We equip trade fairs, visitor centres and robotics labs with demonstration machines, which our own technicians assemble and service.
We need the design of an adult-size, two-legged humanoid robot with a camera in its head.

1. Volume is 50 robots a year. Parts and assembly cost at most 60,000 euros each.
2. It has 19 driven axes in all. It walks on level indoor floors, turns its trunk to visitors and waves, swinging its raised forearm from side to side.
3. It squats on both legs until the knees are bent by 110 degrees, and rises again, repeatedly.
4. Upright with its arms hanging, it passes a door 2.0 m high and 0.7 m wide.
5. It weighs at most 50 kg complete, so that two people can lift it.
6. Each hand pushes or carries 1 kg with the arm stretched out level. The hands need not grip, but must be soft to the touch.
7. The camera looks out of a goggle on a helmet, 1.4 to 1.8 m above the floor when the robot stands upright. A chest screen can be read from 2 m. The robot can speak and listen.
8. It runs from a 57.6 V battery for 1.5 hours at an average of 450 W. One person changes the battery without tools in 5 minutes.
9. The emergency stop follows ISO 13850: power returns only after a deliberate reset. When power is cut the robot may sink, but must not drop freely.
10. Out of use, it hangs from our hoist by a two-leg sling.
11. A failed joint is exchanged on site within half a day, without cutting a wire.
12. It works indoors in dry air, at 10 to 35 °C.

The designer's answer:

**What the legs must carry**

My sum of the pieces comes to an estimated 57.6 kg with wiring, not 50. I size the joints for that: 57.6 × 9.81 = 565 N.

- **Squat at 110°:** the ankle bends by 50° at most, so the knees stand 400 × sin 50° = 306 mm ahead of it. With the weight over the ankles, each needs 565 / 2 × 0.306 = 86 N m.
- **One leg, knee bent 60°:** 565 × 0.200 = 113 N m, for the length of a step.
- **Arm level:** 1 kg at 0.65 m from the shoulder makes 6.4 N m, plus the arm's own weight.

**Where 19 axes go, and other forks in the road**

| Choice | Weighed against | Why the other loses |
|---|---|---|
| Five axes a leg, four an arm, one waist | Six a leg, three an arm | The arm loses its twist, which a wave needs |
| Knee drive at the hip, with a rod | Drive at the knee | Its motor, gears and output bearing weigh 1.57 kg; at 0.4 m they add 0.25 kg m² to every swing |
| Planetary gears, about 25 to 1 | 100 to 1 | 3,300 rpm leaves 198°/s; a 60° swing in 0.3 s peaks near 314°/s |
| Shorted motor windings at power-off | Spring brakes | More mass in a robot that is already too heavy |
| Printed shells for arms and head | Injection moulding | A mould for each shape is spread over 50 robots a year |

The first choice has a price: the foot cannot tilt sideways. Hip roll and stepping must keep the lateral balance.

**One drive, few variants**

The cost aim rules out a special drive for each joint. All 19 are built alike: a frameless motor, two planetary stages, an output bearing, two encoders and a driver board. There are two diameters. The nine large drives share rotor shaft, rotor cup, bearing shield and board.

| Axis | Need, N m | Rated / peak, N m | Speed, °/s |
|---|---|---|---|
| Waist, hip yaw | no weight to lift | 74 / 208 | 795 |
| Hip roll | 565 × 0.1175 = 66 on one upright leg | 74 / 208 | 795 |
| Hip pitch | 74 holds the weight 131 mm off the axis | 74 / 208 | 795 |
| Knee | 86; 113 briefly | 108 / 301 | 550 |
| Ankle | 25 holds the weight 44 mm ahead, 72 holds it 127 mm | 25 / 72 | 786 |
| Shoulder pitch, roll | 6.4 plus the arm | 25 / 72 | 786 |
| Arm twist, elbow | 3.1 plus the forearm | 6 / 18 | 1,100 |

Standing on one leg, the foot is 124 mm from the yaw axis. The yaw bearing then carries about 565 + 2 × 70 / 0.0643 = 2,700 N, against a static rating of 20.9 kN.

**Pulling the knee from the hip**

Hip pitch and knee drives sit side by side on one axis. Even so, the legs measure only about 470 mm across, well inside the door.

Crank, rod and shin lever form a parallelogram with 35 mm levers. The lever leads by 64°, so that the 0 to 125° range stays clear of both dead points. At 0° the working lever is 35 × cos 64° = 15.3 mm, so peak torque puts 301 / 0.0153 = 19.6 kN into the rod. This calls for steel. The rod's eyes see 19,600 / 70 mm² = 280 MPa. Its bushes see 19,600 / (15 × 10) = 131 MPa at that peak, so their wear and the eyes' fatigue have to be worked out from the loads of walking before release.

The crank is one piece with the drive's output hub. It has a second journal beyond the rod, so the rod pulls between two bearings. The knee drive's roller bearing takes an estimated 8.5 kN of its 31 kN rating.

The ankle works the same way with 22 mm levers. Its rod carries 72 / (0.022 × cos 48°) = 4.9 kN and buckles at about 11.5 kN.

At both ends of the knee's range the shin meets rubber, and metal 2° and 5° further on.

**Arms and head**

The arm bracket's flat arm is 52 × 10 mm. Peak shoulder torque bends it by 108 MPa at its two holes; aluminium 6061-T6 yields at about 240. The holes' edges see more than the 108, so their fatigue life has yet to be calculated. The upper arm and forearm are nylon, with metal sockets, screw sleeves and hubs at the joints. Cored rubber knobs serve as hands.

The helmet stands on two posts without a neck axis, since the waist turns the view by 135° each way. The camera sits in one goggle tube, 1.63 m up. A 13.3 inch monitor stands in a tray on the chest, and a speakerphone forms the face.

**What the main pieces are made of**

| Pieces | Material | Process, and what it asks |
|---|---|---|
| Pelvis, hip brackets, thighs, shins, feet | 7075-T6 | Milled; thighs and shins are split into halves so that cutters reach the pockets |
| Drive housings, caps | 6061-T6 | Turned, with the housing's seats in one chucking |
| Output hubs, rotor cups | 7075-T6 | Turned |
| Rotor shafts, cranks, rods, pins | 42CrMo4 | Turned or milled; bearing seats ground, crank pins polished |
| Waist base, side frames, shelves, top plate, shoulder housings, arm brackets, crank covers | 6061-T6 | Milled |
| Panels, battery bar, neck posts, monitor straps | 5052-H32 | Laser-cut; posts and straps bent |
| Arm shells, helmet, goggle, cable and board covers | PA12 | Powder-printed, with openings to let powder out |
| Soles, buffers, knobs | Natural rubber | Pressed |

Motors, gear sets, bearings, encoder rings, battery, computers, monitor and camera are bought.

**Power that stays off**

The average current is 450 / 57.6 = 7.8 A. Two transistor switches in series feed five fused branches. Each switch has its own self-holding relay. The stop button drops both relays, and only the reset button pulls them in again. With the bus dead, the drivers short the windings and the robot sinks onto its knee buffers. A chopper burns braking energy above 72 V.

**Wires across moving joints**

In each leg one chain of supply and CAN wires runs from drive to drive. In the arms it forks: the power board feeds shoulder pitch and roll side by side, and the roll drive feeds twist and elbow. Leg and waist runs use two wires a pole. In waist, hip pitch and shoulder pitch the wires pass through the hollow drive, near the axis, where they twist instead of bending. At the waist they lie loose for 170 mm. Latching plugs, whose contacts come out with a pick, let every bus harness be taken out uncut. There are no hoses.

**Building and repairing it**

1. Build and run each drive on the bench.
2. Clamp the yaw drives into the pelvis, then add the hips outward.
3. Bolt the thigh's inner half to the knee drive, add the finished lower leg, slip its rod onto the crank and close the thigh.
4. Build the torso on the waist drive. The back panel arrives with power board, fans and buttons already wired.
5. Slide in the battery, then add arms, top plate, front panel, monitor and head.

The stator is bonded into its housing, so a drive is exchanged whole. The battery slides out to the left once that arm is raised and a bar with two thumb screws is off.

**Check against the brief**

Five changes are not yet in the model that follows, and all hold up its release: less weight, wider feet, a spreader bar, an arm strap and a yellow ground behind the stop button.

| Need | Verdict |
|---|---|
| 1. Cost | Not costed, so 60,000 euros is not shown: part quotes and assembly hours have to be summed. Shared drive parts and mould-free shells serve it |
| 2. 19 axes, walking | Axes met. Walking missed until the feet are wider, and then to be tested. Trunk turn met, 135° each way; wave met, as the elbow swings the raised forearm from 30 to 100° of its 125° bend |
| 3. Squat to 110° | Knee range met, 125°. The hips end 40 mm behind the ankles, so the controller leans the trunk forward at the hips; balance to be tested. Torque to be tested: 86 N m before bush friction, 108 rated |
| 4. Door | Met: 1.80 m high of 2.0, about 550 mm of 700 over the arm cables |
| 5. 50 kg | Missed: estimated 57.6 kg. Two-stage gears, steel cranks and steel rods are part of the price of torque. 7.6 kg, plus what wider feet add, must come off frames and drives: many walls are down to 2 mm already, so how has to be worked out, at some cost in stiffness and torque. Until then only the hoist may lift it |
| 6. 1 kg a hand | To be tested; the shoulder has 18 N m left for the arm's own weight. Softness not shown: the knobs' rubber hardness has to be specified |
| 7. Camera, screen, speech | Camera height met, 1.63 m within 1.4 to 1.8; legibility and speech to be tested |
| 8. Battery | 864 / 450 = 1.9 h against 1.5, met by a new pack if the draw holds; it must be replaced before it ages to 675 / 864 = 78% of its capacity. No tools needed, but the unbraked arm could fall on whoever lifts out the battery. A strap, still to be designed, must hold it up from the hoist meanwhile, looped behind the wider knob; handling by one person and time to be tested |
| 9. Stop | Reset built in; the red button still needs its yellow ground on the black panel; assessment to ISO 13850, the sinking speed and whether a stop in mid-step topples it to be tested |
| 10. Hoist | Missed with a plain two-leg sling: the helmet is in its way, so a spreader bar wider than the helmet has to be added to the design. The two eyes are rated for 140 kg each in a straight pull; the slanting pull past the helmet is to be tested |
| 11. Joint exchange | No wire is cut; time to be tested |
| 12. Climate | Drive temperature at 35 °C to be tested |

Three weak spots remain. The foot is only 38 mm wide, so the robot cannot stand still on one leg with any margin. It could fall on a visitor, so foot and sole must be wider on the inner side, where the weight is, since a leg that leans sideways stands on the sole's edge; how wide has to be worked out from the sway of a step, and the leg gets heavier to swing. The ankle's peak torque holds the weight 127 mm ahead of the ankle, not at the toe, so on one leg the controller must keep it nearer. Without brakes, the robot needs the hoist whenever it is switched off. A stop elsewhere may topple it, so it is shown only behind a barrier that keeps visitors beyond the reach of its fall. Whether the buyer has room for one is still to be asked. With a hand raised that reach is over 2.1 m, 1.47 to the shoulder and 0.65 of arm, so the screen's legibility is to be tested from there too.

design.py (build123d, millimetres) builds the pieces and their assembly, and ends with product, the parts list, where each made piece names the folder of its shop programs. Its other words: bodies: what moves as one, the first standing still; joins: how the copies of a body hold; joints: a tree, each at 0 in the pose drawn; stops: copies that meet at the end of a range; loops: pins that close a linkage; couples: gears, screws, belts and cables; order: each copy with the way it comes from, and how far; show: about six seconds of the product at work; yearly: how many are made in a year; spec: the ratings, loads, sizes and flows of such a product; drives: what moves each axis; tools: tool points with their payload; balances: it walks, flies, swims or balances; harnesses: wires and cables with their ends, holds and runs, cut to length. Part 1 of 6:

FILE: design.py
"""Adult-size biped humanoid robot with 19 driven axes, a chest monitor and a helmet with a goggle camera. x is forward, y to its left."""
import math
from collections import namedtuple
from functools import cache
from types import SimpleNamespace

from build123d import *


# Metric screws: pitch, clearance hole, cap head, its key, button head and its height, the smaller key of button and countersunk heads
Metric = namedtuple("Metric", "pitch clear cap key button dome small_key")
METRIC = {2.5: Metric(0.45, 2.9, 4.5, 2, 4.7, 1.4, 1.5), 3: Metric(0.5, 3.4, 5.5, 2.5, 5.7, 1.65, 2), 4: Metric(0.7, 4.5, 7, 3, 7.6, 2.2, 2.5),
          5: Metric(0.8, 5.5, 8.5, 4, 9.5, 2.75, 3), 6: Metric(1, 6.6, 10, 5, 10.5, 3.3, 4), 8: Metric(1.25, 9, 13, 6, 14, 4.4, 5)}
SINK = 2.24  # ISO 10642 head, in diameters
TAP_RUN = 4  # pitches drilled past a screw's tip
SLIP = 0.02  # reamed dowel and pin holes are this much over
SLOT_FLOAT, DOWEL_ROOM = 0.5, 1.5  # a dowel's room each way along its slot, and beyond its end
PRESS = 0.03  # interference of pressed shafts
PLAY = 0.04  # off a spigot that slides into its bore
PRINT_PLAY = 0.4  # in a printed seat
LEAD = 0.5  # lead-in chamfers
SUB, COMMON = Mode.SUBTRACT, Mode.INTERSECT
X, Y, Z = Vector(1, 0, 0), Vector(0, 1, 0), Vector(0, 0, 1)

# The two sizes of drive. z is the axis, the output face lies on z = 0, the sockets look toward +x. Insides
LARGE = SimpleNamespace(
    name="Large", od=110, band=(106, -5, -43), waist=[(104.5, -47, -64), (99, -20, -39)], mount=(96, 8), output=(38, 6, 5), dowel=5,  # band, waists: diameter, from, to; bolt circles: diameter, count, thread
    pins=((0, 180), 3.5),  # the carrier's dowels: angles, z of their ends
    mount_dowels=(45, 135, 225, 315), key=(5, -15.5, (20, -20, 95, -95)),  # key: the radial pin that clocks it in a clamp: diameter, z, angles of its holes
    bearing=(50, 80, 13), rollers=(64.3, 4.9), seal=(60, 70), hub=10.5, gear_width=16, gear_pitch=80, gear_rim=88, gear_faces=(3.4, 7.5), gear_screws=(88, 6, 3, 25), gear_pin=4, shield=2.5,
    stator=100, stack=20, overhang=3.5, stator_bore=75, rim=2.5, slots=36, poles=40, rotor_bore=62, lead=2.2, lead_pitch=15,
    pin_room=1.2,  # the sockets' pins stand over the end turns, so stator and gear screws lie this much further from the board
    rotor_bearing=(20, 32, 7), shaft_bore=17, tube=(12, 13, 13.5), code_ring=(41, 56), output_ring=30, read_at=(24.3, 11.2),  # tube: bore, seats, body; read_at: radii of the two encoder chips
    gap_pad=(-30.5, 15, 42), socket_angle=20, cap_screws=(50, 102, 154, 206, 258, 310), cap_hole=14.5)  # gap_pad: x, long, wide
SMALL = SimpleNamespace(
    name="Small", od=80, band=(74.5, -15, -47), waist=[(70, -17.5, -31)], mount=(69, 6), output=(21, 4, 4), dowel=4,
    pins=((0, 180), 3.5), mount_dowels=(0, 180), key=(3, -12, (0,)),
    bearing=(30, 55, 10), rollers=(42.1, 3.8), seal=(38, 47), hub=9, gear_width=12, gear_pitch=55, gear_rim=60.5, gear_faces=(2.6, 4.8), gear_screws=(61, 4, 2.5, 20), gear_pin=3, shield=2,
    stator=70, stack=15, overhang=3, stator_bore=51, rim=2, slots=24, poles=28, rotor_bore=40, lead=1.8, lead_pitch=20, pin_room=0,
    rotor_bearing=(15, 24, 5), shaft_bore=12, tube=(7, 8, 8.5), code_ring=(29, 44), output_ring=24, read_at=(18.4, 8.2),
    gap_pad=(-20.5, 9, 30), socket_angle=30, cap_screws=(70, 180, 290), cap_hole=9.5)
PLANETS, CARRIER_PLATE, GEAR_GAP, SUN_STEM = 4, 2, 0.2, 12  # in each stage; the output's plate; beside each planet; bonded in the rotor shaft
SUN_DOG = (5, 2.5)  # the slot across the rotor shaft's end, which drives the sun: wide, deep
DOG_PLAY = 0.12  # off the width of the sun's dogs; the retaining compound of the stem fills it
RACE_PLAY, RACE_PINCH = 0.01, 0.2  # g5 seats in the output bearing; hub and carrier stay this far apart, so that the output screws clamp its inner ring
CODE_RING, OUTPUT_RING, CODE_GAP = 1.6, 1.2, 1.4  # thickness of the rotor's and the output's ring; from their faces to the board, whose chips are 0.9 high
TUBE_STOP, BUSH_LONG = -2.5, 4.5  # the encoder tube's shoulder in the hub; its bush in the cap
GAP_PAD, HEAT_BOSS = 1.5, 4.6  # lead the transistors' heat into the cap
MOUNT_DOWEL, KEY_PIN = (10, 6), (8, 3)  # length, depth in the housing
PROUD = 1  # the output stands this far out of the housing
SCALLOP, SCALLOPS = 6.4, {False: (112.6, -5.5), True: (108, -20.5)}  # round the front of a large housing, and of the knee's: their circle, and how far back
LIP = 3.5  # housing's front wall, which holds the seal
PILOT_PLAY = 0.1  # of shield and cap in the housing, and of the crank cover in the shin
AIR_GAP, CUP_WALL = 0.6, 1.25  # the second: under the magnets' steel ring
PCB = 1.6
THERMISTOR_PIN, THERMISTOR_PITCH = 0.5, 2.5  # solder pins of the 10k NTC that is potted in each winding
CUSHION, CUSHION_ROOM = 1.5, 1.2  # O-ring that presses the driver board against the cap: cord, squeezed height
BOARD_ROOM = 6.9  # behind the driver board
CAP_FLOOR, CAP_WALL, CAP_SCREW = 2, 4.5, 4  # the last: from the housing's rear edge to its radial screws
SOCKET = (21.65, 4.4, 9.9)  # latching power and CAN socket, Micro-Fit+ 1 x 6, lying: wide, high, deep
SOCKET_PEGS = (3, 4.6, 5.35)  # its two pegs in the board: hole, behind the mouth, beside the middle
NOTCH = 23  # round each socket
for size in (LARGE, SMALL):
    size.z_bearing = -PROUD - LIP
    size.z_gear = size.z_bearing - size.bearing[2]
    size.z_shield = size.z_gear - size.gear_width
    size.z_plate = size.z_gear - CARRIER_PLATE  # no output screw reaches so far
    size.z_planets = (size.z_shield + 0.5, size.z_plate - GEAR_GAP - size.gear_faces[1])  # rear faces of the two stages
    size.z_heads = size.z_shield - size.shield + size.pin_room  # seats of the gear screws on the shield's rim
    size.z_stack = size.z_heads - 2.5 - size.overhang
    size.z_rotor = size.z_stack - size.pin_room - size.stack - 1.5  # rear face of rotor cup and shaft
    size.z_board = size.z_rotor - (CODE_RING + CODE_GAP)
    size.z_rear = size.z_board - PCB - BOARD_ROOM
    size.length = CAP_FLOOR - size.z_rear
    size.gear_od, size.rear_bore = size.stator - 2 * size.rim, size.stator + 3
    size.z_bearings = (size.z_shield - 1.5 - size.rotor_bearing[2], size.z_rotor + 7)  # rear faces of the rotor's two bearings
    size.leads = [polar((size.gear_od + size.stator_bore) / 4, 180 + k * size.lead_pitch) for k in (-1, 0, 1)]
    size.thermistor = [(end * THERMISTOR_PITCH / 2, (size.gear_od + size.stator_bore) / 4 + 1) for end in (1, -1)]  # on the board, which lies face down
    size.mouth = size.rear_bore / 2 - 2
QUICK = SimpleNamespace(**vars(SMALL) | {"name": "Quick", "stack": 10})  # the shorter motor in the small drives of arm twist and elbow
# The outputs of knee and ankle are their cranks. The screws hold 380 and 99 N m by friction on the bearing's inner ring, and two dowels back them up
KNEE_SIZE = SimpleNamespace(**vars(LARGE) | {"output": (42, 8, 5), "pins": ((0, 180), -3.5), "bearing": (55, 80, 13)})
ANKLE_SIZE = SimpleNamespace(**vars(SMALL) | {"output": (22, 6, 4), "pins": ((0, 180), -3.5)})
# Two planetary stages in one fixed ring, the fast one first: module, teeth of the sun. bore: through both suns
Reducer = namedtuple("Reducer", "size stages bore grams")
REDUCERS = {"Large": Reducer(LARGE, ((0.5, 36), (0.8, 28)), 14, (110, 252)),  # rings of 160 and 100 teeth: 5.44 x 4.57 = 24.9
            "Knee": Reducer(KNEE_SIZE, ((0.5, 32), (0.8, 20)), 9, (109, 295)),  # 6 x 6 = 36
            "Small": Reducer(SMALL, ((0.5, 26), (0.5, 30)), 9, (40, 86)),  # ring of 110 teeth: 5.23 x 4.67 = 24.4
            "Ankle": Reducer(ANKLE_SIZE, ((0.5, 26), (0.5, 30)), 9, (40, 83)),
            "Quick": Reducer(SMALL, ((0.5, 54), (0.5, 54)), 9, (45, 68))}  # 3.04 x 3.04 = 9.2

CLIP_BORES, CLIP_BAND, CLIP_WIDE, CLIP_REACH = {"trunk": 6.4, "arm": 3.5}, 1.2, 10, 11  # nylon P-clips for M4: bores, band, width, from the cable to the screw
TIE_MOUNT = (12.5, 3.2)  # adhesive cable tie mount: side, height
BUS_PLUG, BUS_PLUG_OUT, END_PLUG_OUT = (18.85, 3.9), 8, 4  # Micro-Fit+ 1 x 6 housing: wide, high; how far it stands out with a cable and without
LATCH = (6, 1, 0.7)  # on that housing: wide, thick, its barb
GROMMET, LONG_GROMMET = (5.5, 9, 12, 6), (3.5, 9, 12, 21)  # bore, hole, collar, length. The long one lines the shoulder's cross hole, and grips the wires
GLAND = SimpleNamespace(bore=6.4, thread=12, pitch=1.5, long=9, flats=15, out=20, nut=4)  # grips the legs' wires where they leave the pelvis
LINER_WALL, DUCT_LINER = 0.5, (4.6, 16, 57)  # nylon in a drive's bore; silicone that grips the wires in the knee adapter's duct: bore as fitted, from and to a radius
PORT_SIZES = {"USB-C": (8.6, 3, 6.6), "USB-A": (12.6, 5.2, 12), "RJ45": (12, 11, 13.2), "barrel": (6, 6, 9.6), "XT60": (15.8, 8.5, 8.2), "JST XH 16": (42.6, 6, 5.2), "JST VH 2": (8.6, 9, 7.5), "JST GH 4": (6.5, 4.4, 3.2)}  # wide, high, deep

# Axes of the legs, from the pelvis datum on the waist axis
HIP_SIDE, HIP_DOWN, HIP_AHEAD, LEG_OUT = 87.5, 174, 39.5, 117.5
THIGH, SHIN, ANKLE_HIGH = 400, 400, 62
LEG_POSE = SimpleNamespace(yaw={1: 3, -1: 3}, hip=-28, knee=60)
LEG_RANGE = SimpleNamespace(yaw=(-40, 40), roll=(-25, 25), hip=(-100, 35), knee=(0, 125), ankle=(-50, 45))  # rolled further out, the thigh meets the pelvis

# Pelvis
PELVIS_R, PELVIS_LOW, PELVIS_TOP, PELVIS_CREST, PELVIS_EDGE = 69, -81, -28, -4, 8
YAW_FACE, WAIST_FACE, WAIST_BOSS, PELVIS_POCKET = -86, 12, 60, 50
PELVIS_WEB, PELVIS_ROOMS = 59, [((-56, 48), (56, 48), -34), ((-21, 22), (45, 35), -20), ((-21, 22), (33, 27), -9)]  # radius round the drives; corners (x, y) and ceiling of each hollow
CLAMP_GAP = 0.5  # each half of a clamp stands this far from the split
PELVIS_FACE_HOLES = {6: [(-70, -62), (70, -62)], 3.5: [(y, z) for y in (-56, 0, 56) for z in (-54, -61, -68)]}
CAP_FACE_HOLES = [(x, z) for x in (-14, 14) for z in (-44, -64)]

# Hip
ROLL_FACE, YAW_WALL, YAW_FLANGE, YAW_NECK, HOOD, HOOD_BACK = -28, 5, 8, 62, 117, -66
YOKE_R, YOKE_EAR, YOKE_PAD, PITCH_FACE = 59, 66, 52, 20
ADAPTER_FLOOR, ADAPTER_BORE, ADAPTER_DUCT, DUCT_ANGLE = 10, 24, 7.6, 57
FLANGE, FLANGE_CIRCLE, FLANGE_GRIP, ADAPTER_RIM = 125, 117.5, 9, 7  # between knee drive and adapter, and their thicknesses under the screws
FLANGE_SCREWS, FLANGE_DOWELS = [22.5 * k for k in (0, *range(2, 15))], (101, -101)  # angles; two places of sixteen are the sockets'
KNEE_DOWELS = (45, 180, 315)  # between knee drive and thigh
FLAT_CLIP, FLAT_CLIP_AT = (20, 8, 4), (65, -34)  # empty cable clip on the front of the knee drive: long, wide, high; angle, z

# Thigh: circles (x, z, radius) that its outline runs round
THIGH_OUTLINE = [(0, 0, 59), (-180, -170, -177), (-303, -245, -300), (0, -400, 37), (13, -400, 39), (749, -170, -700)]
THIGH_HALF, THIGH_SPLIT, THIGH_WALL, THIGH_RIM, THIGH_EDGE = 25.5, -6, 2, 2.5, 4
THIGH_SCREWS = [(50.5, -70, 5), (46, -145, 0), (46, -215, 0), (46.5, -285, 0), (48, -345, 0), (48.5, -382, 0), (-0.5, -150, 185), (0.5, -230, 180), (-7, -312, 168)]  # x, z, the way its notch opens
THIGH_HEAD_SCREWS = (53.5, (45, 135, 180))  # radius, angles
THIGH_DOWELS = [(-21, -82), (-14, -340)]
THIGH_DUCT, THIGH_EXIT = (-8, -70), (14, -352)  # where the ankle cable enters and leaves
THIGH_BULGE = [(-33, -58, 3), (-14, -92, 60), (3, -142, 4), (39, -138, 4), (45, -78, 4), (41, -56, 3)]
THIGH_SLOT, THIGH_PLUG = (53, -23, 10, 3), (-11.3, -398)  # drain slot in the front seam: x, z, long, wide; screw over the hole by which the outer knee bush is pushed out
THIGH_FRONT_HOLES = (2, (-56, -122, -318))  # in the front rim: y, and each z
DOWEL_DEEP = 7  # the 12 long dowels are pressed to the floor of their holes
KNEE_BUSH, KNEE_FLANGE, KNEE_FORK = (15, 17, 9), (23, 1), 14.05  # flanged composite bush; its flange; half the gap between its two seats
CRANK_SEAT, CRANK_RIBS = 26, (45, 135, 225, 320)  # in the outer shell, for the bush of the crank's journal: diameter, angles of its ribs
KNEE_WEB = [(0, -400, 14.5), (44.5, -367, -4.5), (49.2, -370, 0), (50, -345, 0), (43, -345, 0), (34.5, -348, -8), (7, -382, -5), (6, -368, -5), (-2, -360, 3),
            (-14, -340, 0), (-20, -340, 0), (-28, -361, 1), (-26, -380, -8)]  # ribs that tie the knee bush's seat and the stop to both rims
# The knee's stop. At both ends of its range the shin meets a rubber buffer, and 2 and 5 degrees further on the jaws of the abutment that holds it. The rod touches nothing even there
KNEE_HARD = (-2, 130)
BUFFER_TURN, BUFFER_BACK, BUFFER_WIDE, BUFFER_PEG = 60, (31, 35), 25, (24, 26, 7, 20)  # in axes about the knee, turned so far: its two seated faces; pegs: place, diameter, reach
ABUTMENT = [(-34, -376, 0), (6, -376, 0), (6, -364, 0), (*THIGH_DOWELS[1], 5.25)]  # before buffer and shin are cut from it
# Parallelograms of knee and ankle. lead: the lever's rise with the joint at 0; shank: the rod's width at its necks and between them, and the necks' distance from the eyes and their radius
# belly: from, to, added on each face, width of the flutes, their web. The crank is the drive's output hub, and lies in two bearings, one on each side of the rod.
# column: circles round what carries its outer journal; post: height of that column, journal, end; recess: in its back; slotted: its second dowel lies in a slot
# At peak torque and the end of the range the steel rods carry 19.6 and 5.4 kN, and buckle at 33 and 11.6 kN. The knee's roller bearing then bears 8.5 kN, and its bush 11.1 kN or 92 MPa
KNEE = SimpleNamespace(lever=35, lead=64, pin=15, bush=(15, 17, 10), eye=24, shank=(9, 13.5, 32, 30), belly=(83, 354, 3.5, 6.5, 2), crank=7, hub=54, lobe=8.5,
                       column=[(0, 0, 8.4), (-5.5, 0, 10.5)], post=(18.2, 15, 27.5), recess=(19, 32), slotted=True, screw=20, washer=20, drive=KNEE_SIZE, span=THIGH)
CRANK_COLLAR, CRANK_FILLET = 0.4, 0.5  # at the root of a crank's pin
ROD_TAPER, KNEE_JOURNAL = 62, 12  # length in which a rod widens; ends of the knee rod's pin
JOURNAL_PLAY = 0.06  # off its outer end, since the knee pin beside it locates the shin's shell

# Shin and foot
SHIN_HALF, SHIN_SPLIT, SHIN_WALL = 13, 2, 2
ANKLE_DRIVE, ANKLE_FACE, ANKLE_BOSS = (-14, -126), -2.5, 44
SHIN_OUTLINE = [(*polar(KNEE.lever - 1, KNEE.lead + 3), 13), (0, 0, 17), (-30, -64, -18), (*ANKLE_DRIVE, ANKLE_BOSS), (-21, -188, -16), (0, -SHIN, 12), (42, -392, 6), (640, -150, -600), (20, -8, 19)]
SHIN_SCREWS = [(-8, -22), (32, -18), (34.5, -172), (37, -260), (40, -345), (-3, -362)]
SHIN_FORK = KNEE.bush[2] / 2 + 0.2  # half the gap for the knee rod
SHIN_DOWEL = (40.5, -357)  # the knee pin locates the halves, and this dowel clocks them in a slot of the shell
SHIN_POCKETS = [[(-5, -28), (-5, -52), (-9, -79), (14, -88), (36.5, -114), (36.5, -25)], [(20, -178), (20, -254), (39.5, -254), (38, -178)], [(20, -266), (20, -339), (42.5, -339), (40, -266)]]
ANKLE = SimpleNamespace(lever=22, lead=0, pin=10, bush=(10, 12, 8), eye=16, shank=(8, 10, 12, 8), belly=None, crank=4.5, hub=34, lobe=6.6, column=[(0, 0, 7)], post=(8.7, 10, 17.5), recess=None,
                        slotted=False, screw=16, washer=15, drive=ANKLE_SIZE, span=math.hypot(ANKLE_DRIVE[0], SHIN + ANKLE_DRIVE[1]))
ANKLE_BUSH, ANKLE_FLANGE = (12, 14, 9), (20, 1)  # flanged composite bush
CIRCLIPS = {12: SimpleNamespace(groove=11.5, thick=1, band=1.8, lug=3.3, room=19), 10: SimpleNamespace(groove=9.6, thick=1, band=1.8, lug=3.3, room=17)}  # DIN 471
PIN_PLAY, BUSH_PLAY = 0.01, 0.03  # mean sizes: an h8 pin is this much under, a composite bush in an H7 seat this much over
PIN_RECESS = 2  # for the heads and circlips of the foot's pins
CRANK_COVER_HIGH, CRANK_COVER_LOBES = 15, (80, 8)  # lobes: circle, count
CRANK_WELL, COVER_SPIGOT = 68, 1.8  # the shin's bore that centres the cover, and how far it enters
FOOT_HALF, FOOT_FORK, FOOT_UNDER, FOOT_SLOT = 19, 14.05, -42, (-48, 66)
FOOT_OUTLINE = [(-72, FOOT_UNDER), (150, FOOT_UNDER), (150, -37), (85, -27, 200), (50, -11, 60), (29, 8, 20), (-4, 17, 14), (-72, -35)]
FOOT_FLANK, FOOT_HOLES = [(-70, -38, 3.2), (128, -38, 3.2), (78, -28.5), (46, -14, 12), (-38, -14, 5)], (95, 142)  # the recess in each side; x of two holes in the instep
TOE_HOLLOW = (72, 112, 6)  # from x, to x, deep
SOLE_OUTLINE = [(-84, -50, 4), (-76, -ANKLE_HIGH, 6), (-15, -ANKLE_HIGH, 40), (32, -50, 90), (95, -ANKLE_HIGH, 60), (186, -ANKLE_HIGH, 3), (192, -55, 3), (170, -36, 8), (150, -37), (150, FOOT_UNDER), (-72, FOOT_UNDER), (-72, -35)]

# Torso, from the pelvis datum
TORSO_BACK, TORSO_FRONT, TORSO_HALF, PANEL = -78, 70, 95, 1.5
BASE_LOW, BASE_TOP, BASE_WALL, BASE_CORNER, BASE_CHAMFER, BASE_BAND = 8, 105, 2.5, 10, 8, (22, 0.5)  # band round its top: high, set back
FRAME_THICK, FRAME_TOP, FRAME_CHAMFER, TOP_THICK = 12, 470, 5, 8
FRAME_WINDOW, SHOULDER_WINDOW = (-52, 28, 117, 340, 9), (-42, 42, 378, 452, 9)  # from x, to x, from z, to z, corner radius
FRAME_POCKETS, POCKET_WIDE, POCKET_PITCH, POCKET_HOLE = [(49, 147), (49, 222), (49, 297), (-62.5, 210)], 17, 22, 12.2
FRAME_FEET, FRAME_HOLLOWS = (-36, 12), [(-64, 54, 346, 373), (-72, -55, 270, 326), (-72, -55, 150, 174), (-72, -55, 378, 408), (-72, -55, 428, 452), (46, 63, 424, 452)]
SHELF_LEVELS, SHELF_THICK, SHELF_RUNWAY, SHELF_LIP = (142, 336), 9, 5.5, 9.5  # the last two from its middle
PANEL_HALF, PANEL_SCREW_LEVELS, PANEL_SCREW_SIDE = 90, (114, 190, 350, 458), 86.5
SHELL_HOLES, FRAME_HOLE = [(y, z) for y in (-33, 33) for z in (110.5, 458)], (55, 444)
GRILLE = SimpleNamespace(count=18, pitch=8.5, wide=5, rows=((117, 186), (192, 261)))
MOUNT_HALF, MOUNT_HIGH, MOUNT_NOSE = 54, 46, (89, -32)  # shoulder mount: half sizes of its foot across its axis; diameter and root of its nose
BATTERY = (78, 160, 182.6)  # 16S3P pack, which slides out through the left side
BATTERY_BACK, BATTERY_END, BATTERY_PLAY = -23, 93, 0.2  # x of its back, y of its outer end
DOCK, DOCK_PLUG_AT, DOCK_FLANGE = (72, 15, 24), (-8, 14), (32, 12, 2.5, 6)  # stop at its inner end; x and z of the plug in it; that plug's flange, and its recess
BAR_Z, BAR_SCREWS, BAR_WIDE, BAR_THICK = 262, (-62, 60), 30, 3  # keeps the battery in
POWER_BOARD, POWER_BOARD_Z, STANDOFF = (144, 150), 238, 8
COVER_WALL, COVER_BRIM, COVER_HOOD, COVER_BOSS = 1.2, 6, (56.5, 64, 21), 8  # over the power board: room under its brim; half sizes of its hood
COVER_VENT = (2, 20, 5, 20)  # slots too narrow for a screw: wide, long, pitch, count
HEADERS = {"JST XH": (2.5, 4.9, -3.4, 2.35), "JST VH": (3.96, 3.9, -4.8, 3.7), "XT60": (7.2, 8.4, -2, 16.4)}  # pitch, length beyond the pins, from and to across their row
COMPUTER, COMPUTER_X, COMPUTER_FOOT = (46, 112, 84), 42, 77  # it stands on edge, in front of the shoulders' axes; half the width of its foot
COMPUTER_PITCH = 30  # of the screws in its foot, whose threads lie clear of those in the shelf's edges
FAN, FAN_PITCH, FAN_SPOTS = (60, 15), 50, [(-38, 378), (38, 378)]
STOP_Z, RESET_Y = 440, 34
RADIO_BOX, AERIAL_Z = (14, 64, 18, 70), 40  # deep, wide, from z, to z; its aerial leaves on the right
SCREEN, SCREEN_BACK, SCREEN_LOW = (9, 294, 191), 129, 262
STRAP_SIDE, STRAP_WIDE = 75, 24
TORSO_TOP = FRAME_TOP + TOP_THICK
STRAP_LINE = [(42, TORSO_TOP + PANEL / 2), (TORSO_FRONT + 3, TORSO_TOP + PANEL / 2), (TORSO_FRONT + 3, 436), (SCREEN_BACK - PANEL / 2, 436), (SCREEN_BACK - PANEL / 2, 380)]  # middle of the sheet

# Axes of the arms
SHOULDER, SHOULDER_CANT = (155, 430), 25  # a point (y, z) of the pitch axis, whose outer end is raised
SHOULDER_FACE, ROLL_OUT, ROLL_DOWN = -10, 56.5, 16.5  # along that axis to the output face and to the roll axis, which lies below it
TWIST_DOWN, ELBOW_DOWN, ELBOW_AHEAD, FOREARM = 142, 190, 18.5, 266
ARM_POSE = {1: SimpleNamespace(pitch=14, twist=-4, elbow=-65), -1: SimpleNamespace(pitch=8, twist=-10, elbow=-67)}
ARM_RANGE = SimpleNamespace(pitch=(-170, 170), roll=(-19, 178), twist=(-90, 90), elbow=(-125, 5))

SPIGOT, SPIGOT_CORNER, SPIGOT_BORE, SPIGOT_LONG, SPIGOT_FLOOR, SPIGOT_SCREW = 44, 12, 32, 18, 6, 12  # square drive on the pitch and twist outputs
SPIGOT_PLAY = 0.1  # off its width across the flats
ARM_SOCKET_WALL, ARM_SOCKET_FLOOR = 4, 3  # metal lining in the top of the upper arm
LIMITER = (4.5, 6.5, 10, 1)  # brass sleeve under each screw of the elbow drive: bore, outside, flange, its thickness
DRUM_R, DRUM_BACK, ROLL_DRIVE_FACE, NECK_HALF = 47, -36, 29, 27  # shoulder housing
STRAP_ARM, CUP_OD, CUP_LOW, CUP_TOP, CUP_SLIT = (36, 46, 52), 88, -133, -90, 3.5  # arm bracket: its flat arm from x, to x, width
STRAP_HOLES = [(-14, -30), (14, -30)]  # in the flat arm: y, z. The arm is solid: the shoulder's peak torque bends it by 83 MPa, and by 108 at these holes
STRAP_EDGE_HOLE = -8  # z of the hole in each of its edges
ELBOW_R, ELBOW_FACE, ELBOW_BACK, CHEEK = 45, 27, -38, (33, 43)
# Sections: z, from x, to x, from y, to y, corner radius
UPPER_ARM = [(-24, -34, 34, -34, 34, 33), (-56, -31, 30, -31, 30, 29), (-88, -30, 27, -29, 27, 26), (-120, -30, 31, -31, 27, 23), (-153, -29, 43, -35, 28, 16), (-186, -25, 56, -37, 29, 8)]
FOREARM_ROWS = [(0, -35, 35, -28, 42.5, 6), (-46, -38, 25, -29, 41, 13), (-92, -39, 17, -29, 33, 21), (-137, -38, 15, -28, 28, 23), (-183, -38, 15, -28, 28, 23), (-224, -38, 15, -28, 28, 23), (-FOREARM, -39, 16, -29, 29, 24)]
SHELL_WALL, FOREARM_WALL, HAND_X = 3.5, 2.5, -11.5
# Each arm shell is printed in one piece: the seams of its cap and of its inner half are grooves, and that half's screws sit in blind bosses
SEAM, UPPER_ARM_SEAM, FOREARM_SEAM = 0.8, -16, -16  # width and depth; z of the one, y of the other
UPPER_ARM_HEADS, FOREARM_HEADS = [(-14, -24, -48), (-14, -22, -112), (15, -22, -112)], [(x, -20.5, z) for x in (-26, 3) for z in (-108, -180)]  # seats of those screws
HUB_SQUARE, HUB_FLANGE, HUB_NECK = 28, (38, 3), 10  # the forearm's metal hub: across its flats, its flange, length under the flange
KNOB_BOSS, KNOB_SOCKET = (30, 6), 29  # the rubber is stretched over the boss
SHOULDER_SCREW = SimpleNamespace(thread=6, length=11, shoulder=(8, 12), head=(13, 5.5))  # ISO 7379
KNOB = [(0, 0), (67, 0, 4), (71, -14, 20), (58, -39, 25), (28, -51, 20), (0, -51)]  # diameter, z, corner radius
KNOB_STUDS = [(32, -13, 14), (28.5, -28, 12), (20, -40.5, 8)]  # radius, z, count

# Head
HEAD_COMPUTER, HEAD_COMPUTER_X, PLINTH = (60, 104, 98), 15, 20
SPEAKER, SPEAKER_DEEP = 136, 28
SPEAKER_LIGHT, PLINTH_WINDOW = (55, 172, 3), (2, 18, 4, 13, 1)  # radius, angle, diameter; recess in each side: from x, to x, from z, to z, corner
POST_X, POST_WIDE, POST_THICK, POST_TOP = -34, 24, 4, 720
POST_LINE = [(84, POST_THICK / 2), (55, POST_THICK / 2), (55, POST_TOP - TORSO_TOP - POST_THICK / 2), (24, POST_TOP - TORSO_TOP - POST_THICK / 2)]
EYE_X, EYE_SIDE = -63, 56
HELMET_CENTRE, HELMET_AHEAD, HELMET_LONG, HELMET_R, HELMET_WALL = (5, 0, 647), 6, 133, 108, 2.5
# From the helmet's centre: its rim, the side rail and the patches seen from the side (x, z), the shroud from the front (y, z)
HELMET_RIM = [(150, 3), (90, -5, 200), (30, -17, 8), (18, -7, 8), (-22, -7, 20), (-48, -30, 30), (-72, -66, 12), (-150, -62)]
RAIL = [(76, 12, 8), (56, 27, 20), (-44, 31, 20), (-78, -4, 40), (-94, -50, 5), (-76, -58, 5), (-52, -24, 30), (-24, -3, 20), (26, -3, 6), (40, -10, 6), (72, -4, 6)]
RAIL_TEETH, RAIL_SLOTS = [(-45 - 5 * k, -11 - 6.4 * k) for k in range(7)], (-26, -4, 10, 32)  # notches down its rear leg; x of the cross slots in its track
BRIM = [(150, -10), (78, -10), (78, -2.4), (90, 0, 40), (150, 7.5)]  # the edge trim over the brow
SIDE_PATCH = [(-46, 35, 3), (48, 32, 3), (46, 68, 4), (24, 70, 8), (10, 62, 8), (-6, 72, 6), (-38, 72, 6)]
BROW_STUD = (128, 17)  # x, and angle up from each side
SHROUD = [(-58, 36, 6), (-34, 20, 14), (-24, 7, 5), (24, 7, 5), (34, 20, 14), (58, 36, 6), (30, 54, 20), (20, 80, 8), (-20, 80, 8), (-30, 54, 20)]
GOGGLE_HINGE, GOGGLE_BAR, GOGGLE_BAR_HALF, GOGGLE_Z = (178, 17), (190, -19), 120, -52
GOGGLE_TUBES = [(230, 27, 0, 92, 42), (194, 99, 33, 66, 46)]  # front at x, y, splay, length, diameter of the front ring
WINDOW, CAMERA = 25, (22, 34)
GOGGLE_TONGUE, FRICTION_WASHER = 9, (5.3, 15, 1)  # half the tongue's width; the hinge bolt squeezes a rubber washer on each side by a fifth

# Power board. Branches: place along the lower (-1) or upper (1) edge, fuse (T: time-lag) and working current in A. Plugs: kind, place of the middle of their pins, angle, nets
BRANCHES = {"left leg": (11, -1, "T16A", 12), "right leg": (-29, -1, "T16A", 12), "waist": (40, -1, "10A", 1), "left arm": (42, 1, "7.5A", 1), "right arm": (-42, 1, "7.5A", 1)}
SIGNALS = [f"CAN{line}{k + 1}" for k in range(len(BRANCHES)) for line in "HL"] + ["GND", "ENABLE", "STOPPED", "BRAKE_VOLTS", "MIDDLE_VOLTS", "RADIO"]
BUS_PINS = ("VBUS", "VBUS", "GND", "GND", "CANH", "CANL")
POWER_PLUGS = {"battery": ("XT60", (-30, -11), 90, ["GND", "VBAT"]), "switch": ("JST VH", (64, -24), 90, ["STANDBY", "SWITCHED"]),  # pin 1 of an XT plug, at its chamfered end, is minus
               "stop": ("JST XH", (0, 70), 0, ["+12V", "RUN1", "+12V", "RUN2", "RESET", "GND"]),
               "computer": ("JST VH", (-64, 48), 270, ["+12V", "GND"]), "head": ("JST VH", (-64, 16), 270, ["+12V_HEAD", "GND"]), "signals": ("JST XH", (65, 36), 90, SIGNALS),
               "right fan": ("JST XH", (-17, 70), 0, ["+12V", "GND"]), "left fan": ("JST XH", (17, 70), 0, ["+12V", "GND"]), "radio": ("JST XH", (65, -46), 90, ["+12V", "GND", "RADIO"])}


def seat(at, up, x=None):
    """A place whose z axis is up."""
    return Plane(origin=at, x_dir=x, z_dir=up).location


def polar(radius, angle, centre=(0, 0)):
    return centre[0] + radius * math.cos(math.radians(angle)), centre[1] + radius * math.sin(math.radians(angle))


def bolt_circle(diameter, count, z=0):
    """Places evenly round z, symmetric about x."""
    return [Pos(*polar(diameter / 2, (k + 0.5) * 360 / count), z) for k in range(count)]


def arcs_and_lines(corners):
    """A sketch through corners, each one point or the three points of an arc."""
    with BuildSketch(mode=Mode.PRIVATE) as sketch:
        with BuildLine():
            for here, after in zip(corners, corners[1:] + corners[:1]):
                if len(here) == 3:
                    ThreePointArc(*here)
                if (after[0] - here[-1]).length > 1e-5:
                    Line(here[-1], after[0])
        make_face()
    return sketch.sketch


def outline(*points):
    """A polygon through (x, y) or (x, y, corner radius)."""
    spots, corners = [Vector(*p[:2]) for p in points], []
    for k, point in enumerate(points):
        if len(point) == 2:
            corners.append([spots[k]])
            continue
        back, on = (spots[k - 1] - spots[k]).normalized(), (spots[(k + 1) % len(spots)] - spots[k]).normalized()
        half, radius = math.acos(back.dot(on)) / 2, point[2]
        corners.append([spots[k] + back * radius / math.tan(half), spots[k] + (back + on).normalized() * (radius / math.sin(half) - radius), spots[k] + on * radius / math.tan(half)])
    return arcs_and_lines(corners)


def belt(*circles):
    """The outline of a belt laid anticlockwise round circles (x, y, radius); a negative radius is a hollow."""
    normals = []
    for (x0, y0, r0), (x1, y1, r1) in zip(circles, circles[1:] + circles[:1]):
        normals.append(math.degrees(math.atan2(y1 - y0, x1 - x0) - math.acos((r0 - r1) / math.hypot(x1 - x0, y1 - y0))))
    corners = []
    for k, (x, y, r) in enumerate(circles):
        sweep = (normals[k] - normals[k - 1]) % (360 if r > 0 else -360)
        corners.append([Vector(*polar(r, normals[k - 1] + sweep * part, (x, y))) for part in ((0, 0.5, 1) if r else (0,))])
    return arcs_and_lines(corners)


def disc(diameter, *centres):
    with BuildSketch(mode=Mode.PRIVATE) as sketch:
        with Locations(*(centres or [(0, 0)])):
            Circle(diameter / 2)
    return sketch.sketch


def oblong(u0, u1, v0, v1, radius=0):
    return outline(*[(u, v, radius) if radius else (u, v) for u, v in ((u0, v0), (u1, v0), (u1, v1), (u0, v1))])


def pad(sketch, axis, start, end, mode=Mode.ADD, at=Location()):
    """Extrudes a sketch along an axis. It is drawn in (y, z) for "x", (x, z) for "y" and (x, y) for "z"."""
    plane, way = {"x": (Plane.YZ, X), "y": (Plane.XZ, Y), "z": (Plane.XY, Z)}[axis]
    return extrude(at * Pos(way * start) * plane.location * sketch, amount=end - start, dir=aim(at, way), mode=mode)


def turned(profile, mode=Mode.ADD, at=Location()):
    """Revolves a profile of (diameter, z) or (diameter, z, corner radius) about z."""
    return revolve(at * Plane.XZ.location * outline(*[(d / 2, *rest) for d, *rest in profile]), Axis.Z.located(at), mode=mode)


def chamfered(*points):
    """A turned profile whose corners (diameter, z, chamfer) are broken."""
    profile = []
    for k, (d, z, *cut) in enumerate(points):
        for other in (points[k - 1], points[(k + 1) % len(points)]) if cut else ():
            share = cut[0] / math.hypot((other[0] - d) / 2, other[1] - z)
            profile.append((d + (other[0] - d) * share, z + (other[1] - z) * share))
        profile += [] if cut else [(d, z)]
    return profile


def ring(bore, outside, z0, z1):
    return [(bore, z0), (outside, z0), (outside, z1), (bore, z1)]


def rods(places, diameter, top, bottom, mode=Mode.ADD):
    with Locations(*[place * Pos(0, 0, (top + bottom) / 2) for place in places]):
        Cylinder(diameter / 2, abs(top - bottom), mode=mode)


def holes(places, diameter, top, bottom):
    rods(places, diameter, top, bottom, SUB)


def blind_holes(places, diameter, depth):
    """With the drill's point; each place looks out of its hole."""
    for place in places:
        turned([(0, 0), (diameter, 0), (diameter, -depth), (0, -depth - 0.3 * diameter)], SUB, place)


def lead_in(places, diameter):
    """Countersinks the mouths of holes; each place looks out of its hole."""
    with Locations(*places):
        Cone(diameter / 2, diameter / 2 + LEAD, LEAD, align=(Align.CENTER, Align.CENTER, Align.MAX), mode=SUB)


def rim(builder, axis, end):
    """The outer edges of the last (end = -1) or first (0) flat face along an axis."""
    return builder.faces().filter_by(axis).sort_by(axis)[end].outer_wire().edges()


def aim(frame, way):
    return (frame * Pos(way)).position - frame.position


def other_hand(part):
    with BuildPart() as twin:
        add(part)
        mirror(about=Plane.XZ, mode=Mode.REPLACE)
    return twin.part


class Screws:
    """Like screws, each place under a head with the shank toward -z; grip is what they clamp."""

    def __init__(self, head, size, length, grip, places):
        self.head, self.size, self.length, self.grip, self.places = head, size, length, grip, places
        self.name = f"{head} screw {'' if head == 'Tapping' else 'M'}{size}x{length}"

    def clear(self, recess=0, depth=None):
        """Clearance holes, and room for the heads up to recess above their seats."""
        free, head = (self.size + 0.5, 2 * self.size) if self.head == "Tapping" else (METRIC[self.size].clear, getattr(METRIC[self.size], self.head.lower(), SINK * self.size))
        holes(self.places, free, 0, -(depth or self.grip))
        if self.head == "Countersunk":
            with Locations(*[place * Pos(0, 0, recess) for place in self.places]):
                Cone(self.size / 2, head / 2 + recess, (head - self.size) / 2 + recess, align=(Align.CENTER, Align.CENTER, Align.MAX), mode=SUB)
        elif recess:
            holes(self.places, math.ceil(2 * head + 1) / 2, recess, 0)

    def tap(self, depth=None, above=0):
        if self.head == "Tapping":
            holes(self.places, round(0.8 * self.size, 1), above - self.grip, -self.grip - depth if depth else -self.length - 1.5)
        else:
            holes(self.places, self.size, above - self.grip, -self.grip - depth if depth else -self.length - math.ceil(TAP_RUN * METRIC[self.size].pitch))


def make_screw(head, size, length):
    """ISO 4762 cap, ISO 7380 button and ISO 10642 countersunk screws."""
    m, tip = METRIC[size], [(0, -length), (size, -length, size / 10)]
    with BuildPart() as screw:
        if head == "Cap":
            top = size
            turned(chamfered(*tip, (size, 0), (m.cap, 0), (m.cap, top, size / 10), (0, top)))
        elif head == "Button":
            top = m.dome
            turned(chamfered(*tip, (size, 0), (m.button, 0), (m.button, 0.15 * top), (0.8 * m.button, 0.65 * top), (0.48 * m.button, top), (0, top)))
        else:
            top = 0
            turned(chamfered(*tip, (size, (1 - SINK) * size / 2), (SINK * size, 0), (0, 0)))
        with BuildSketch(Plane.XY.offset(top)):
            RegularPolygon((m.key if head == "Cap" else m.small_key) / 2, 6, major_radius=False)
        extrude(amount=-0.4 * size, mode=SUB)
    return screw.part


def make_tapping_screw(size, length):
    with BuildPart() as screw:
        turned([(0, -length), (0.2 * size, -length), (size, 0.8 * size - length), (size, 0), (1.9 * size, 0), (1.9 * size, 0.48 * size), (1.25 * size, 0.83 * size), (0, 0.83 * size)])
        with BuildSketch(Plane.XY.offset(size)):
            Rectangle(size, 0.7)
            Rectangle(0.7, size)
        extrude(amount=-0.6 * size, mode=SUB)
    return screw.part


def make_ring(bore, outside, width):
    """Washers, dowels, discs and code rings."""
    with BuildPart() as part:
        turned(ring(bore, outside, 0, width))
    return part.part


def make_inner_ring(bore, outside, width):
    land = bore + (outside - bore) / 3
    with BuildPart() as part:
        turned(chamfered((bore, 0, 0.3), (land, 0), (land, width), (bore, width, 0.3)))
    return part.part


def make_outer_ring(bore, outside, width):
    """With its balls or rollers, cage and shields, which stand back from the faces."""
    inner, land = bore + (outside - bore) / 3 + 0.1, outside - (outside - bore) / 3
    with BuildPart() as part:
        turned(chamfered((inner, 0.3), (land, 0.3), (land, 0), (outside, 0, 0.3), (outside, width, 0.3), (land, width), (land, width - 0.3), (inner, width - 0.3)))
    return part.part


def mount_screws(size, frame, wall, head="Cap"):
    """M4 through a link's wall into the front of the drive at frame."""
    return Screws(head, 4, 2 * math.ceil((wall + 6) / 2), wall, [frame * s for s in bolt_circle(*size.mount, wall - PROUD)])


def output_screws(size, frame, wall, length, head="Cap"):
    """Through a link's wall and the output hub into the carrier."""
    return Screws(head, size.output[2], length, wall, [frame * s for s in bolt_circle(*size.output[:2], wall)])


def dowels(size, frame=Location()):
    return [frame * Pos(*polar(size.output[0] / 2, a)) for a in size.pins[0]]


def second_dowel(size):
    return polar(size.output[0] / 2, size.pins[0][1])


def dowel_holes(size, frame=Location(), depth=None):
    holes(dowels(size, frame), size.dowel + SLIP, depth or size.pins[1] + DOWEL_ROOM, 0)


def slot_ends(spot):
    """Centres of the two ends of a dowel's slot, which points at the origin."""
    return [polar(end * SLOT_FLOAT, math.degrees(math.atan2(spot[1], spot[0])), spot) for end in (-1, 1)]


def dowel_slot(spot, width):
    return belt(*[(*end, width / 2) for end in slot_ends(spot)])


def mount_dowels(size, frame=Location(), angles=None):
    """Between the mounting screws: they clock the housing on its link and take its torque."""
    return [frame * Pos(*polar(size.mount[0] / 2, a), -PROUD) for a in angles or size.mount_dowels]


def mount_dowel_holes(size, frame, wall, angles=None, play=SLIP):
    holes(mount_dowels(size, frame, angles), size.dowel + play, wall, 0)


def key_seat(size, angle):
    """On the clamped face of a housing, looking outward."""
    return Rot(0, 0, angle) * seat(((size.band[0] if size is LARGE else size.od) / 2, 0, size.key[1]), X)


def gear_screws(size):
    circle, count, thread, length = size.gear_screws
    return Screws("Button", thread, length, size.z_gear - size.z_heads, [s * Rot(180, 0, 0) for s in bolt_circle(circle, count, size.z_heads)])


def gear_pins(size):
    """Two coiled spring pins take the ring gear's torque into the housing."""
    return [Pos(end * size.gear_screws[0] / 2, 0, size.z_gear) for end in (1, -1)]


def cap_screws(size, frame=Location()):
    return Screws("Countersunk", 3, 8, (size.od - size.rear_bore) / 2, [frame * Rot(0, 0, a) * seat((size.od / 2, 0, size.z_rear + CAP_SCREW), X) for a in size.cap_screws])


def flange_screws():
    """Draw the knee drive's flange onto the knee adapter."""
    return Screws("Cap", 4, 16, FLANGE_GRIP, [Pos(*polar(FLANGE_CIRCLE / 2, a), LARGE.z_rear + FLANGE_GRIP) for a in FLANGE_SCREWS])


def flange_dowels():
    return [Pos(*polar(FLANGE_CIRCLE / 2, a), LARGE.z_rear) for a in FLANGE_DOWELS]


def socket_notches(size, flanged=False):
    """They also key the driver board by its two ears. A flange is cut back there, for the fingers."""
    for turn in (Rot(0, 0, end * size.socket_angle) for end in (1, -1)):
        pad(oblong(size.mouth - 7, size.od, -NOTCH / 2, NOTCH / 2, 3.2), "z", -size.length, size.z_board + 0.2, SUB, turn)
        if flanged:
            pad(oblong(size.od / 2 - 1, size.od, -NOTCH / 2, NOTCH / 2, 3.2), "z", size.z_rear - ADAPTER_FLOOR, size.waist[0][2], SUB, turn)


def housing_profile(s, flanged=False):
    groove = lambda outside, d, front, back: [(outside, front), (d, front), (d, back), (outside, back)]
    band = groove(s.od, *s.band)
    band[2:2] = groove(s.band[0], *s.waist[-1])  # round the gears
    band += [corner for waist in s.waist[:-1] for corner in groove(s.od, *waist)]
    outside = [*band, (s.od, s.z_rear + FLANGE_GRIP), (FLANGE, s.z_rear + FLANGE_GRIP, LEAD), (FLANGE, s.z_rear)] if flanged else [*band, (s.od, s.z_rear)]
    return chamfered((s.seal[1], -PROUD, LEAD), (s.od, -PROUD, LEAD), *outside, (s.rear_bore, s.z_rear, LEAD), (s.rear_bore, s.z_board + CUSHION_ROOM),
                     (s.stator + 0.05, s.z_board + CUSHION_ROOM, 0.3), (s.stator + 0.05, s.z_stack), (s.gear_od, s.z_stack, LEAD), (s.gear_od, s.z_gear),
                     (s.bearing[1], s.z_gear, LEAD), (s.bearing[1], s.z_bearing), (s.seal[1], s.z_bearing))


def make_housing(size, flanged=False):
    """flanged: the knee's, which carries the leg."""
    with BuildPart() as housing:
        turned(housing_profile(size, flanged))
        socket_notches(size, flanged)
        holes(bolt_circle(*size.mount), 4, -PROUD, -PROUD - 10.5)
        if size is LARGE:
            circle, back = SCALLOPS[flanged]
            holes(bolt_circle(circle, 2 * size.mount[1]), SCALLOP, 0, back)
        holes(mount_dowels(size, angles=KNEE_DOWELS if flanged else None), size.dowel - SLIP, 0, -MOUNT_DOWEL[1])
        gear_screws(size).tap()
        blind_holes([place * Rot(180, 0, 0) for place in gear_pins(size)], size.gear_pin + 0.1, 2 * size.gear_pin)  # the pins spring open in them
        if flanged:
            flange_screws().clear()
            holes(flange_dowels(), 4 + SLIP, FLANGE_GRIP, 0)
        else:
            cap_screws(size).clear(depth=5)
            blind_holes([key_seat(size, a) for a in size.key[2]], size.key[0] + 0.05, KEY_PIN[1])
    return housing.part


def hub_profile(s):
    bore, pilot, end = s.tube[1] - PRESS, s.bearing[0] - RACE_PLAY, RACE_PINCH - s.hub
    return chamfered((s.tube[0], 0, 1.5), (s.seal[0], 0, LEAD), (s.seal[0], s.z_bearing), (pilot, s.z_bearing), (pilot, end, LEAD), (bore, end, 0.3), (bore, TUBE_STOP), (s.tube[0], TUBE_STOP))


def make_output_hub(size):
    with BuildPart() as hub:
        turned(hub_profile(size))
        holes(bolt_circle(*size.output[:2]), METRIC[size.output[2]].clear, 0, -size.hub)
        holes(dowels(size), size.dowel - SLIP, 0, -size.hub)
    return hub.part


def shield_profile(s):
    race, back = s.rotor_bearing[1], s.z_shield - s.shield
    bore = race + PLAY  # the outer rings are bonded in
    step = [(s.gear_screws[0] - 7, z) for z in (s.z_heads, back) if s.pin_room]
    return chamfered((race - 2.5, s.z_shield), (s.gear_od - PILOT_PLAY, s.z_shield, 0.3), (s.gear_od - PILOT_PLAY, s.z_heads), *step, (race + 6, back, 1), (race + 6, s.z_bearings[1], LEAD),
                     (bore, s.z_bearings[1], LEAD), (bore, s.z_shield - 1.5), (race - 2.5, s.z_shield - 1.5))

def make_bearing_shield(size):
    with BuildPart() as shield:
        turned(shield_profile(size))
        gear_screws(size).clear()
    return shield.part


def shaft_profile(s):
    d, front = s.rotor_bearing[0] + 0.01, s.z_shield - 1  # k5 seats
    collar = (s.z_bearings[0], s.z_bearings[1] + s.rotor_bearing[2])
    return chamfered((s.shaft_bore, front, 0.3), (d, front, 0.3), (d, collar[0]), (d + 2.5, collar[0]), (d + 2.5, collar[1]), (d, collar[1]), (d, s.z_rotor, 0.3), (s.shaft_bore, s.z_rotor))


def make_rotor_shaft(size):
    (wide, deep), front = SUN_DOG, size.z_shield - 1
    with BuildPart() as shaft:
        turned(shaft_profile(size))
        pad(oblong(-size.shaft_bore, size.shaft_bore, -wide / 2, wide / 2), "z", front - deep, front, SUB)
    return shaft.part


def cup_profile(s):
    bore, drum, front, web, pilot = s.rotor_bearing[0] - PRESS, s.rotor_bore - 0.03, s.z_stack + 0.5, s.z_rotor + 5, s.code_ring[0] - PLAY
    inside, stop = drum - 2 * CUP_WALL, s.z_stack - s.stack - 0.5
    ridge = [(pilot, s.z_rotor), (pilot, s.z_rotor - 1, 0.3), (pilot - 3, s.z_rotor - 1), (pilot - 3, s.z_rotor)]  # centres the code ring
    return chamfered((inside, front), (drum, front, LEAD), (drum, stop), (s.rotor_bore + 4, stop), (s.rotor_bore + 4, s.z_rotor), *ridge, (bore, s.z_rotor), (bore, web, 0.3), (inside, web))


def make_rotor_cup(size):
    with BuildPart() as cup:
        turned(cup_profile(size))
    return cup.part


def spigot(s):
    """The wall by which a cap enters the housing and presses the board on its cushion ring."""
    inside, front = s.rear_bore - 2 * CAP_WALL, s.z_board - PCB
    return [(inside, front), (s.rear_bore - PILOT_PLAY, front, 0.3), (s.rear_bore - PILOT_PLAY, s.z_rear), (s.od, s.z_rear)]


def cap_floor(s, hole):
    """As it is turned: at the height of the heat boss."""
    return [(hole, s.z_rear - LEAD), (hole + 2 * LEAD, s.z_rear), (hole + 2 * LEAD, s.z_rear + HEAT_BOSS), (s.rear_bore - 2 * CAP_WALL, s.z_rear + HEAT_BOSS)]


def heat_boss(size):
    x, long, wide = size.gap_pad
    return oblong(x - long / 2, x + long / 2, -wide / 2, wide / 2, 3)


def board_room(size):
    """The hollow of a cap, round the boss that lies over the transistors."""
    with BuildSketch(mode=Mode.PRIVATE) as room:
        Circle(size.rear_bore / 2 - CAP_WALL)
        add(heat_boss(size), mode=SUB)
    pad(room.sketch, "z", size.z_rear, size.z_rear + HEAT_BOSS, SUB)


def make_gap_pad(size):
    with BuildPart() as gap_pad:
        pad(heat_boss(size), "z", 0, GAP_PAD)
    return gap_pad.part


def cap_profile(s):
    step = [(s.od, 0.6 - s.length, 0.8), (0.62 * s.od, 0.6 - s.length), (0.6 * s.od, -s.length)]  # raised middle
    return chamfered(*spigot(s), *step, (s.cap_hole, -s.length, LEAD), *cap_floor(s, s.cap_hole))


def make_rear_cap(size):
    with BuildPart() as cap:
        turned(cap_profile(size))
        board_room(size)
        socket_notches(size)
        cap_screws(size).tap(depth=6)
    return cap.part


def tube_profile(s):
    """Carries the output's angle back to the board, and guides a cable past the rotor. It is pressed into the hub, and its rear end runs in a bush."""
    (bore, journal, body), front, shoulder, rear = s.tube, -s.hub - 0.5, s.z_rotor - CODE_RING + OUTPUT_RING, s.z_rear + 0.5
    return chamfered((bore, TUBE_STOP), (journal, TUBE_STOP, 0.2), (journal, front), (body, front), (body, shoulder), (journal, shoulder), (journal, rear, 0.2), (bore, rear))


def encoder_rod_profile():
    """No cable passes the knee drive, so a rod does the tube's work, and leaves room for smaller suns."""
    s, (_, journal, body) = LARGE, SMALL.tube
    shoulder = s.z_rotor - CODE_RING + OUTPUT_RING
    return chamfered((0, TUBE_STOP), (s.tube[1], TUBE_STOP, 0.3), (s.tube[1], s.z_gear), (body, s.z_gear), (body, shoulder), (journal, shoulder), (journal, shoulder - 2, 0.3), (0, shoulder - 2))


def tube_bush_profile(s):
    """Rear bearing of the encoder tube. Its flared mouth keeps the cable off the tube's end."""
    mouth, bore, top = s.tube[0] - 2 * LINER_WALL - 0.2, s.tube[1] + 0.1, s.z_rear + BUSH_LONG
    flare = [(mouth, 1.4 - s.length), (mouth + 0.5, 0.5 - s.length), (mouth + 1.5, -s.length)]
    return chamfered(*flare, (s.cap_hole + 0.08, -s.length, 0.3), (s.cap_hole + 0.08, s.z_rear), (s.cap_hole + 2, s.z_rear), (s.cap_hole + 2, top), (bore, top, LEAD), (bore, s.z_rear), (mouth, s.z_rear))


def liner_profile(s):
    """Bonded into the encoder tube, and flared into the hub's chamfer, so that the wires touch no metal."""
    outside, bore, rear = s.tube[0] - 0.06, s.tube[0] - 2 * LINER_WALL, s.z_rear + 0.5
    return [(bore, rear), (outside, rear), (outside, -1.5), (outside + 2.8, -0.1), (bore + 2.4, -0.1), (bore, -1.3, 1.5)]


def board_outline(size):
    """A disc with an ear under each socket."""
    with BuildSketch(mode=Mode.PRIVATE) as plan:
        Circle(size.rear_bore / 2 - 0.2)
        for end in (1, -1):
            Rectangle(size.od, NOTCH - 0.3, end * size.socket_angle, align=(Align.MIN, Align.CENTER))
        Circle(size.od / 2 - 0.5, mode=COMMON)
        fillet(sharp_corners(plan), 0.5)
    return plan.sketch


def socket_pegs(mouth, angle):
    hole, behind, beside = SOCKET_PEGS
    return disc(hole, *[polar(end * beside, angle + 90, polar(-behind, angle, mouth)) for end in (1, -1)])


def make_driver_board(size):
    with BuildPart() as board:
        pad(board_outline(size), "z", 0, PCB)
        pad(disc(size.lead + 0.2, *size.leads), "z", 0, PCB, SUB)
        pad(disc(THERMISTOR_PIN + 0.2, *size.thermistor), "z", 0, PCB, SUB)
        pad(disc(size.tube[1] + 2), "z", 0, PCB, SUB)
        for angle in (size.socket_angle, -size.socket_angle):
            pad(socket_pegs(polar(size.mouth, angle), angle), "z", 0, PCB, SUB)
    return board.part


def make_lip_seal(size):
    shaft, bore = size.seal
    with BuildPart() as seal:
        turned([(bore, 0), (bore, -3), (bore - 2, -3), (bore - 2, -1), (shaft + 4, -1), (shaft + 1.5, -2.8), (shaft, -2.4), (shaft + 2.5, 0)])
    return seal.part


def make_cushion_ring(size):
    with BuildPart() as cushion:
        Torus((size.stator + CUSHION) / 2, CUSHION / 2)
    return cushion.part


def make_roller_outer_ring(size):
    (_, outside, width), track, vee = size.bearing, size.rollers[0] + 0.5, size.rollers[1] * 0.707
    with BuildPart() as part:
        turned(chamfered((track, 0), (outside, 0, 0.6), (outside, width, 0.6), (track, width), (track, width / 2 + vee), (track + 2 * vee, width / 2), (track, width / 2 - vee)))
    return part.part


def make_roller_inner_ring(size):
    (bore, _, width), pitch, vee = size.bearing, size.rollers[0], size.rollers[1] * 0.707
    low, high = width / 2 - vee, width / 2 + vee
    with BuildPart() as part:
        turned(chamfered((bore, 0, 0.6), (pitch - 0.5, 0), (pitch - 0.5, low), (pitch, low), (pitch + 2 * vee, width / 2), (pitch, high), (pitch - 0.5, high), (pitch - 0.5, width), (bore, width, 0.6)))
    return part.part


def spider(hub, reach, wide, places):
    """A disc with an arm toward each place."""
    with BuildSketch(mode=Mode.PRIVATE) as plan:
        Circle(hub / 2)
        for spot in (place.position for place in places):
            Rectangle(reach / 2, wide, math.degrees(math.atan2(spot.Y, spot.X)), align=(Align.MIN, Align.CENTER))
    return plan.sketch


def make_ring_gear(s):
    """It has an ear at each screw and pin. Its lip clamps the output bearing's outer ring. The foil shim that takes up that ring's width is left off"""
    lip, screws = s.bearing[1] - 7, gear_screws(s)
    with BuildPart() as gear:
        turned(chamfered((lip, s.z_gear), (s.gear_od, s.z_gear, LEAD), (s.gear_od, s.z_shield), (s.gear_pitch, s.z_shield), (s.gear_pitch, s.z_gear - 1.5), (lip, s.z_gear - 1.5)))
        pad(spider(s.gear_rim, s.od, 3 * screws.size, screws.places + gear_pins(s)), "z", s.z_shield, s.z_gear, COMMON)
        screws.clear()
        rods(gear_pins(s), s.gear_pin + 0.1, 1.5 * s.gear_pin, 0)
    return gear.part


def stage_ratio(reducer, stage):
    module, sun = reducer.stages[stage]
    return 1 + reducer.size.gear_pitch / (module * sun)


def carrier_plate(reducer, stage):
    return (reducer.size.gear_pitch + math.prod(reducer.stages[stage])) / 2 + reducer.size.dowel + 2.5


def planets(reducer, stage):
    """One stage's planets on their pins. All gears are drawn at their pitch circles, less 0.2 of play"""
    s, sun = reducer.size, math.prod(reducer.stages[stage])
    planet, back, face = (s.gear_pitch - sun) / 2, s.z_planets[stage], s.gear_faces[stage]
    rods(bolt_circle(sun + planet, PLANETS), s.dowel + 2, back + face + GEAR_GAP, back)
    rods(bolt_circle(sun + planet, PLANETS), planet - 0.4, back + face, back)
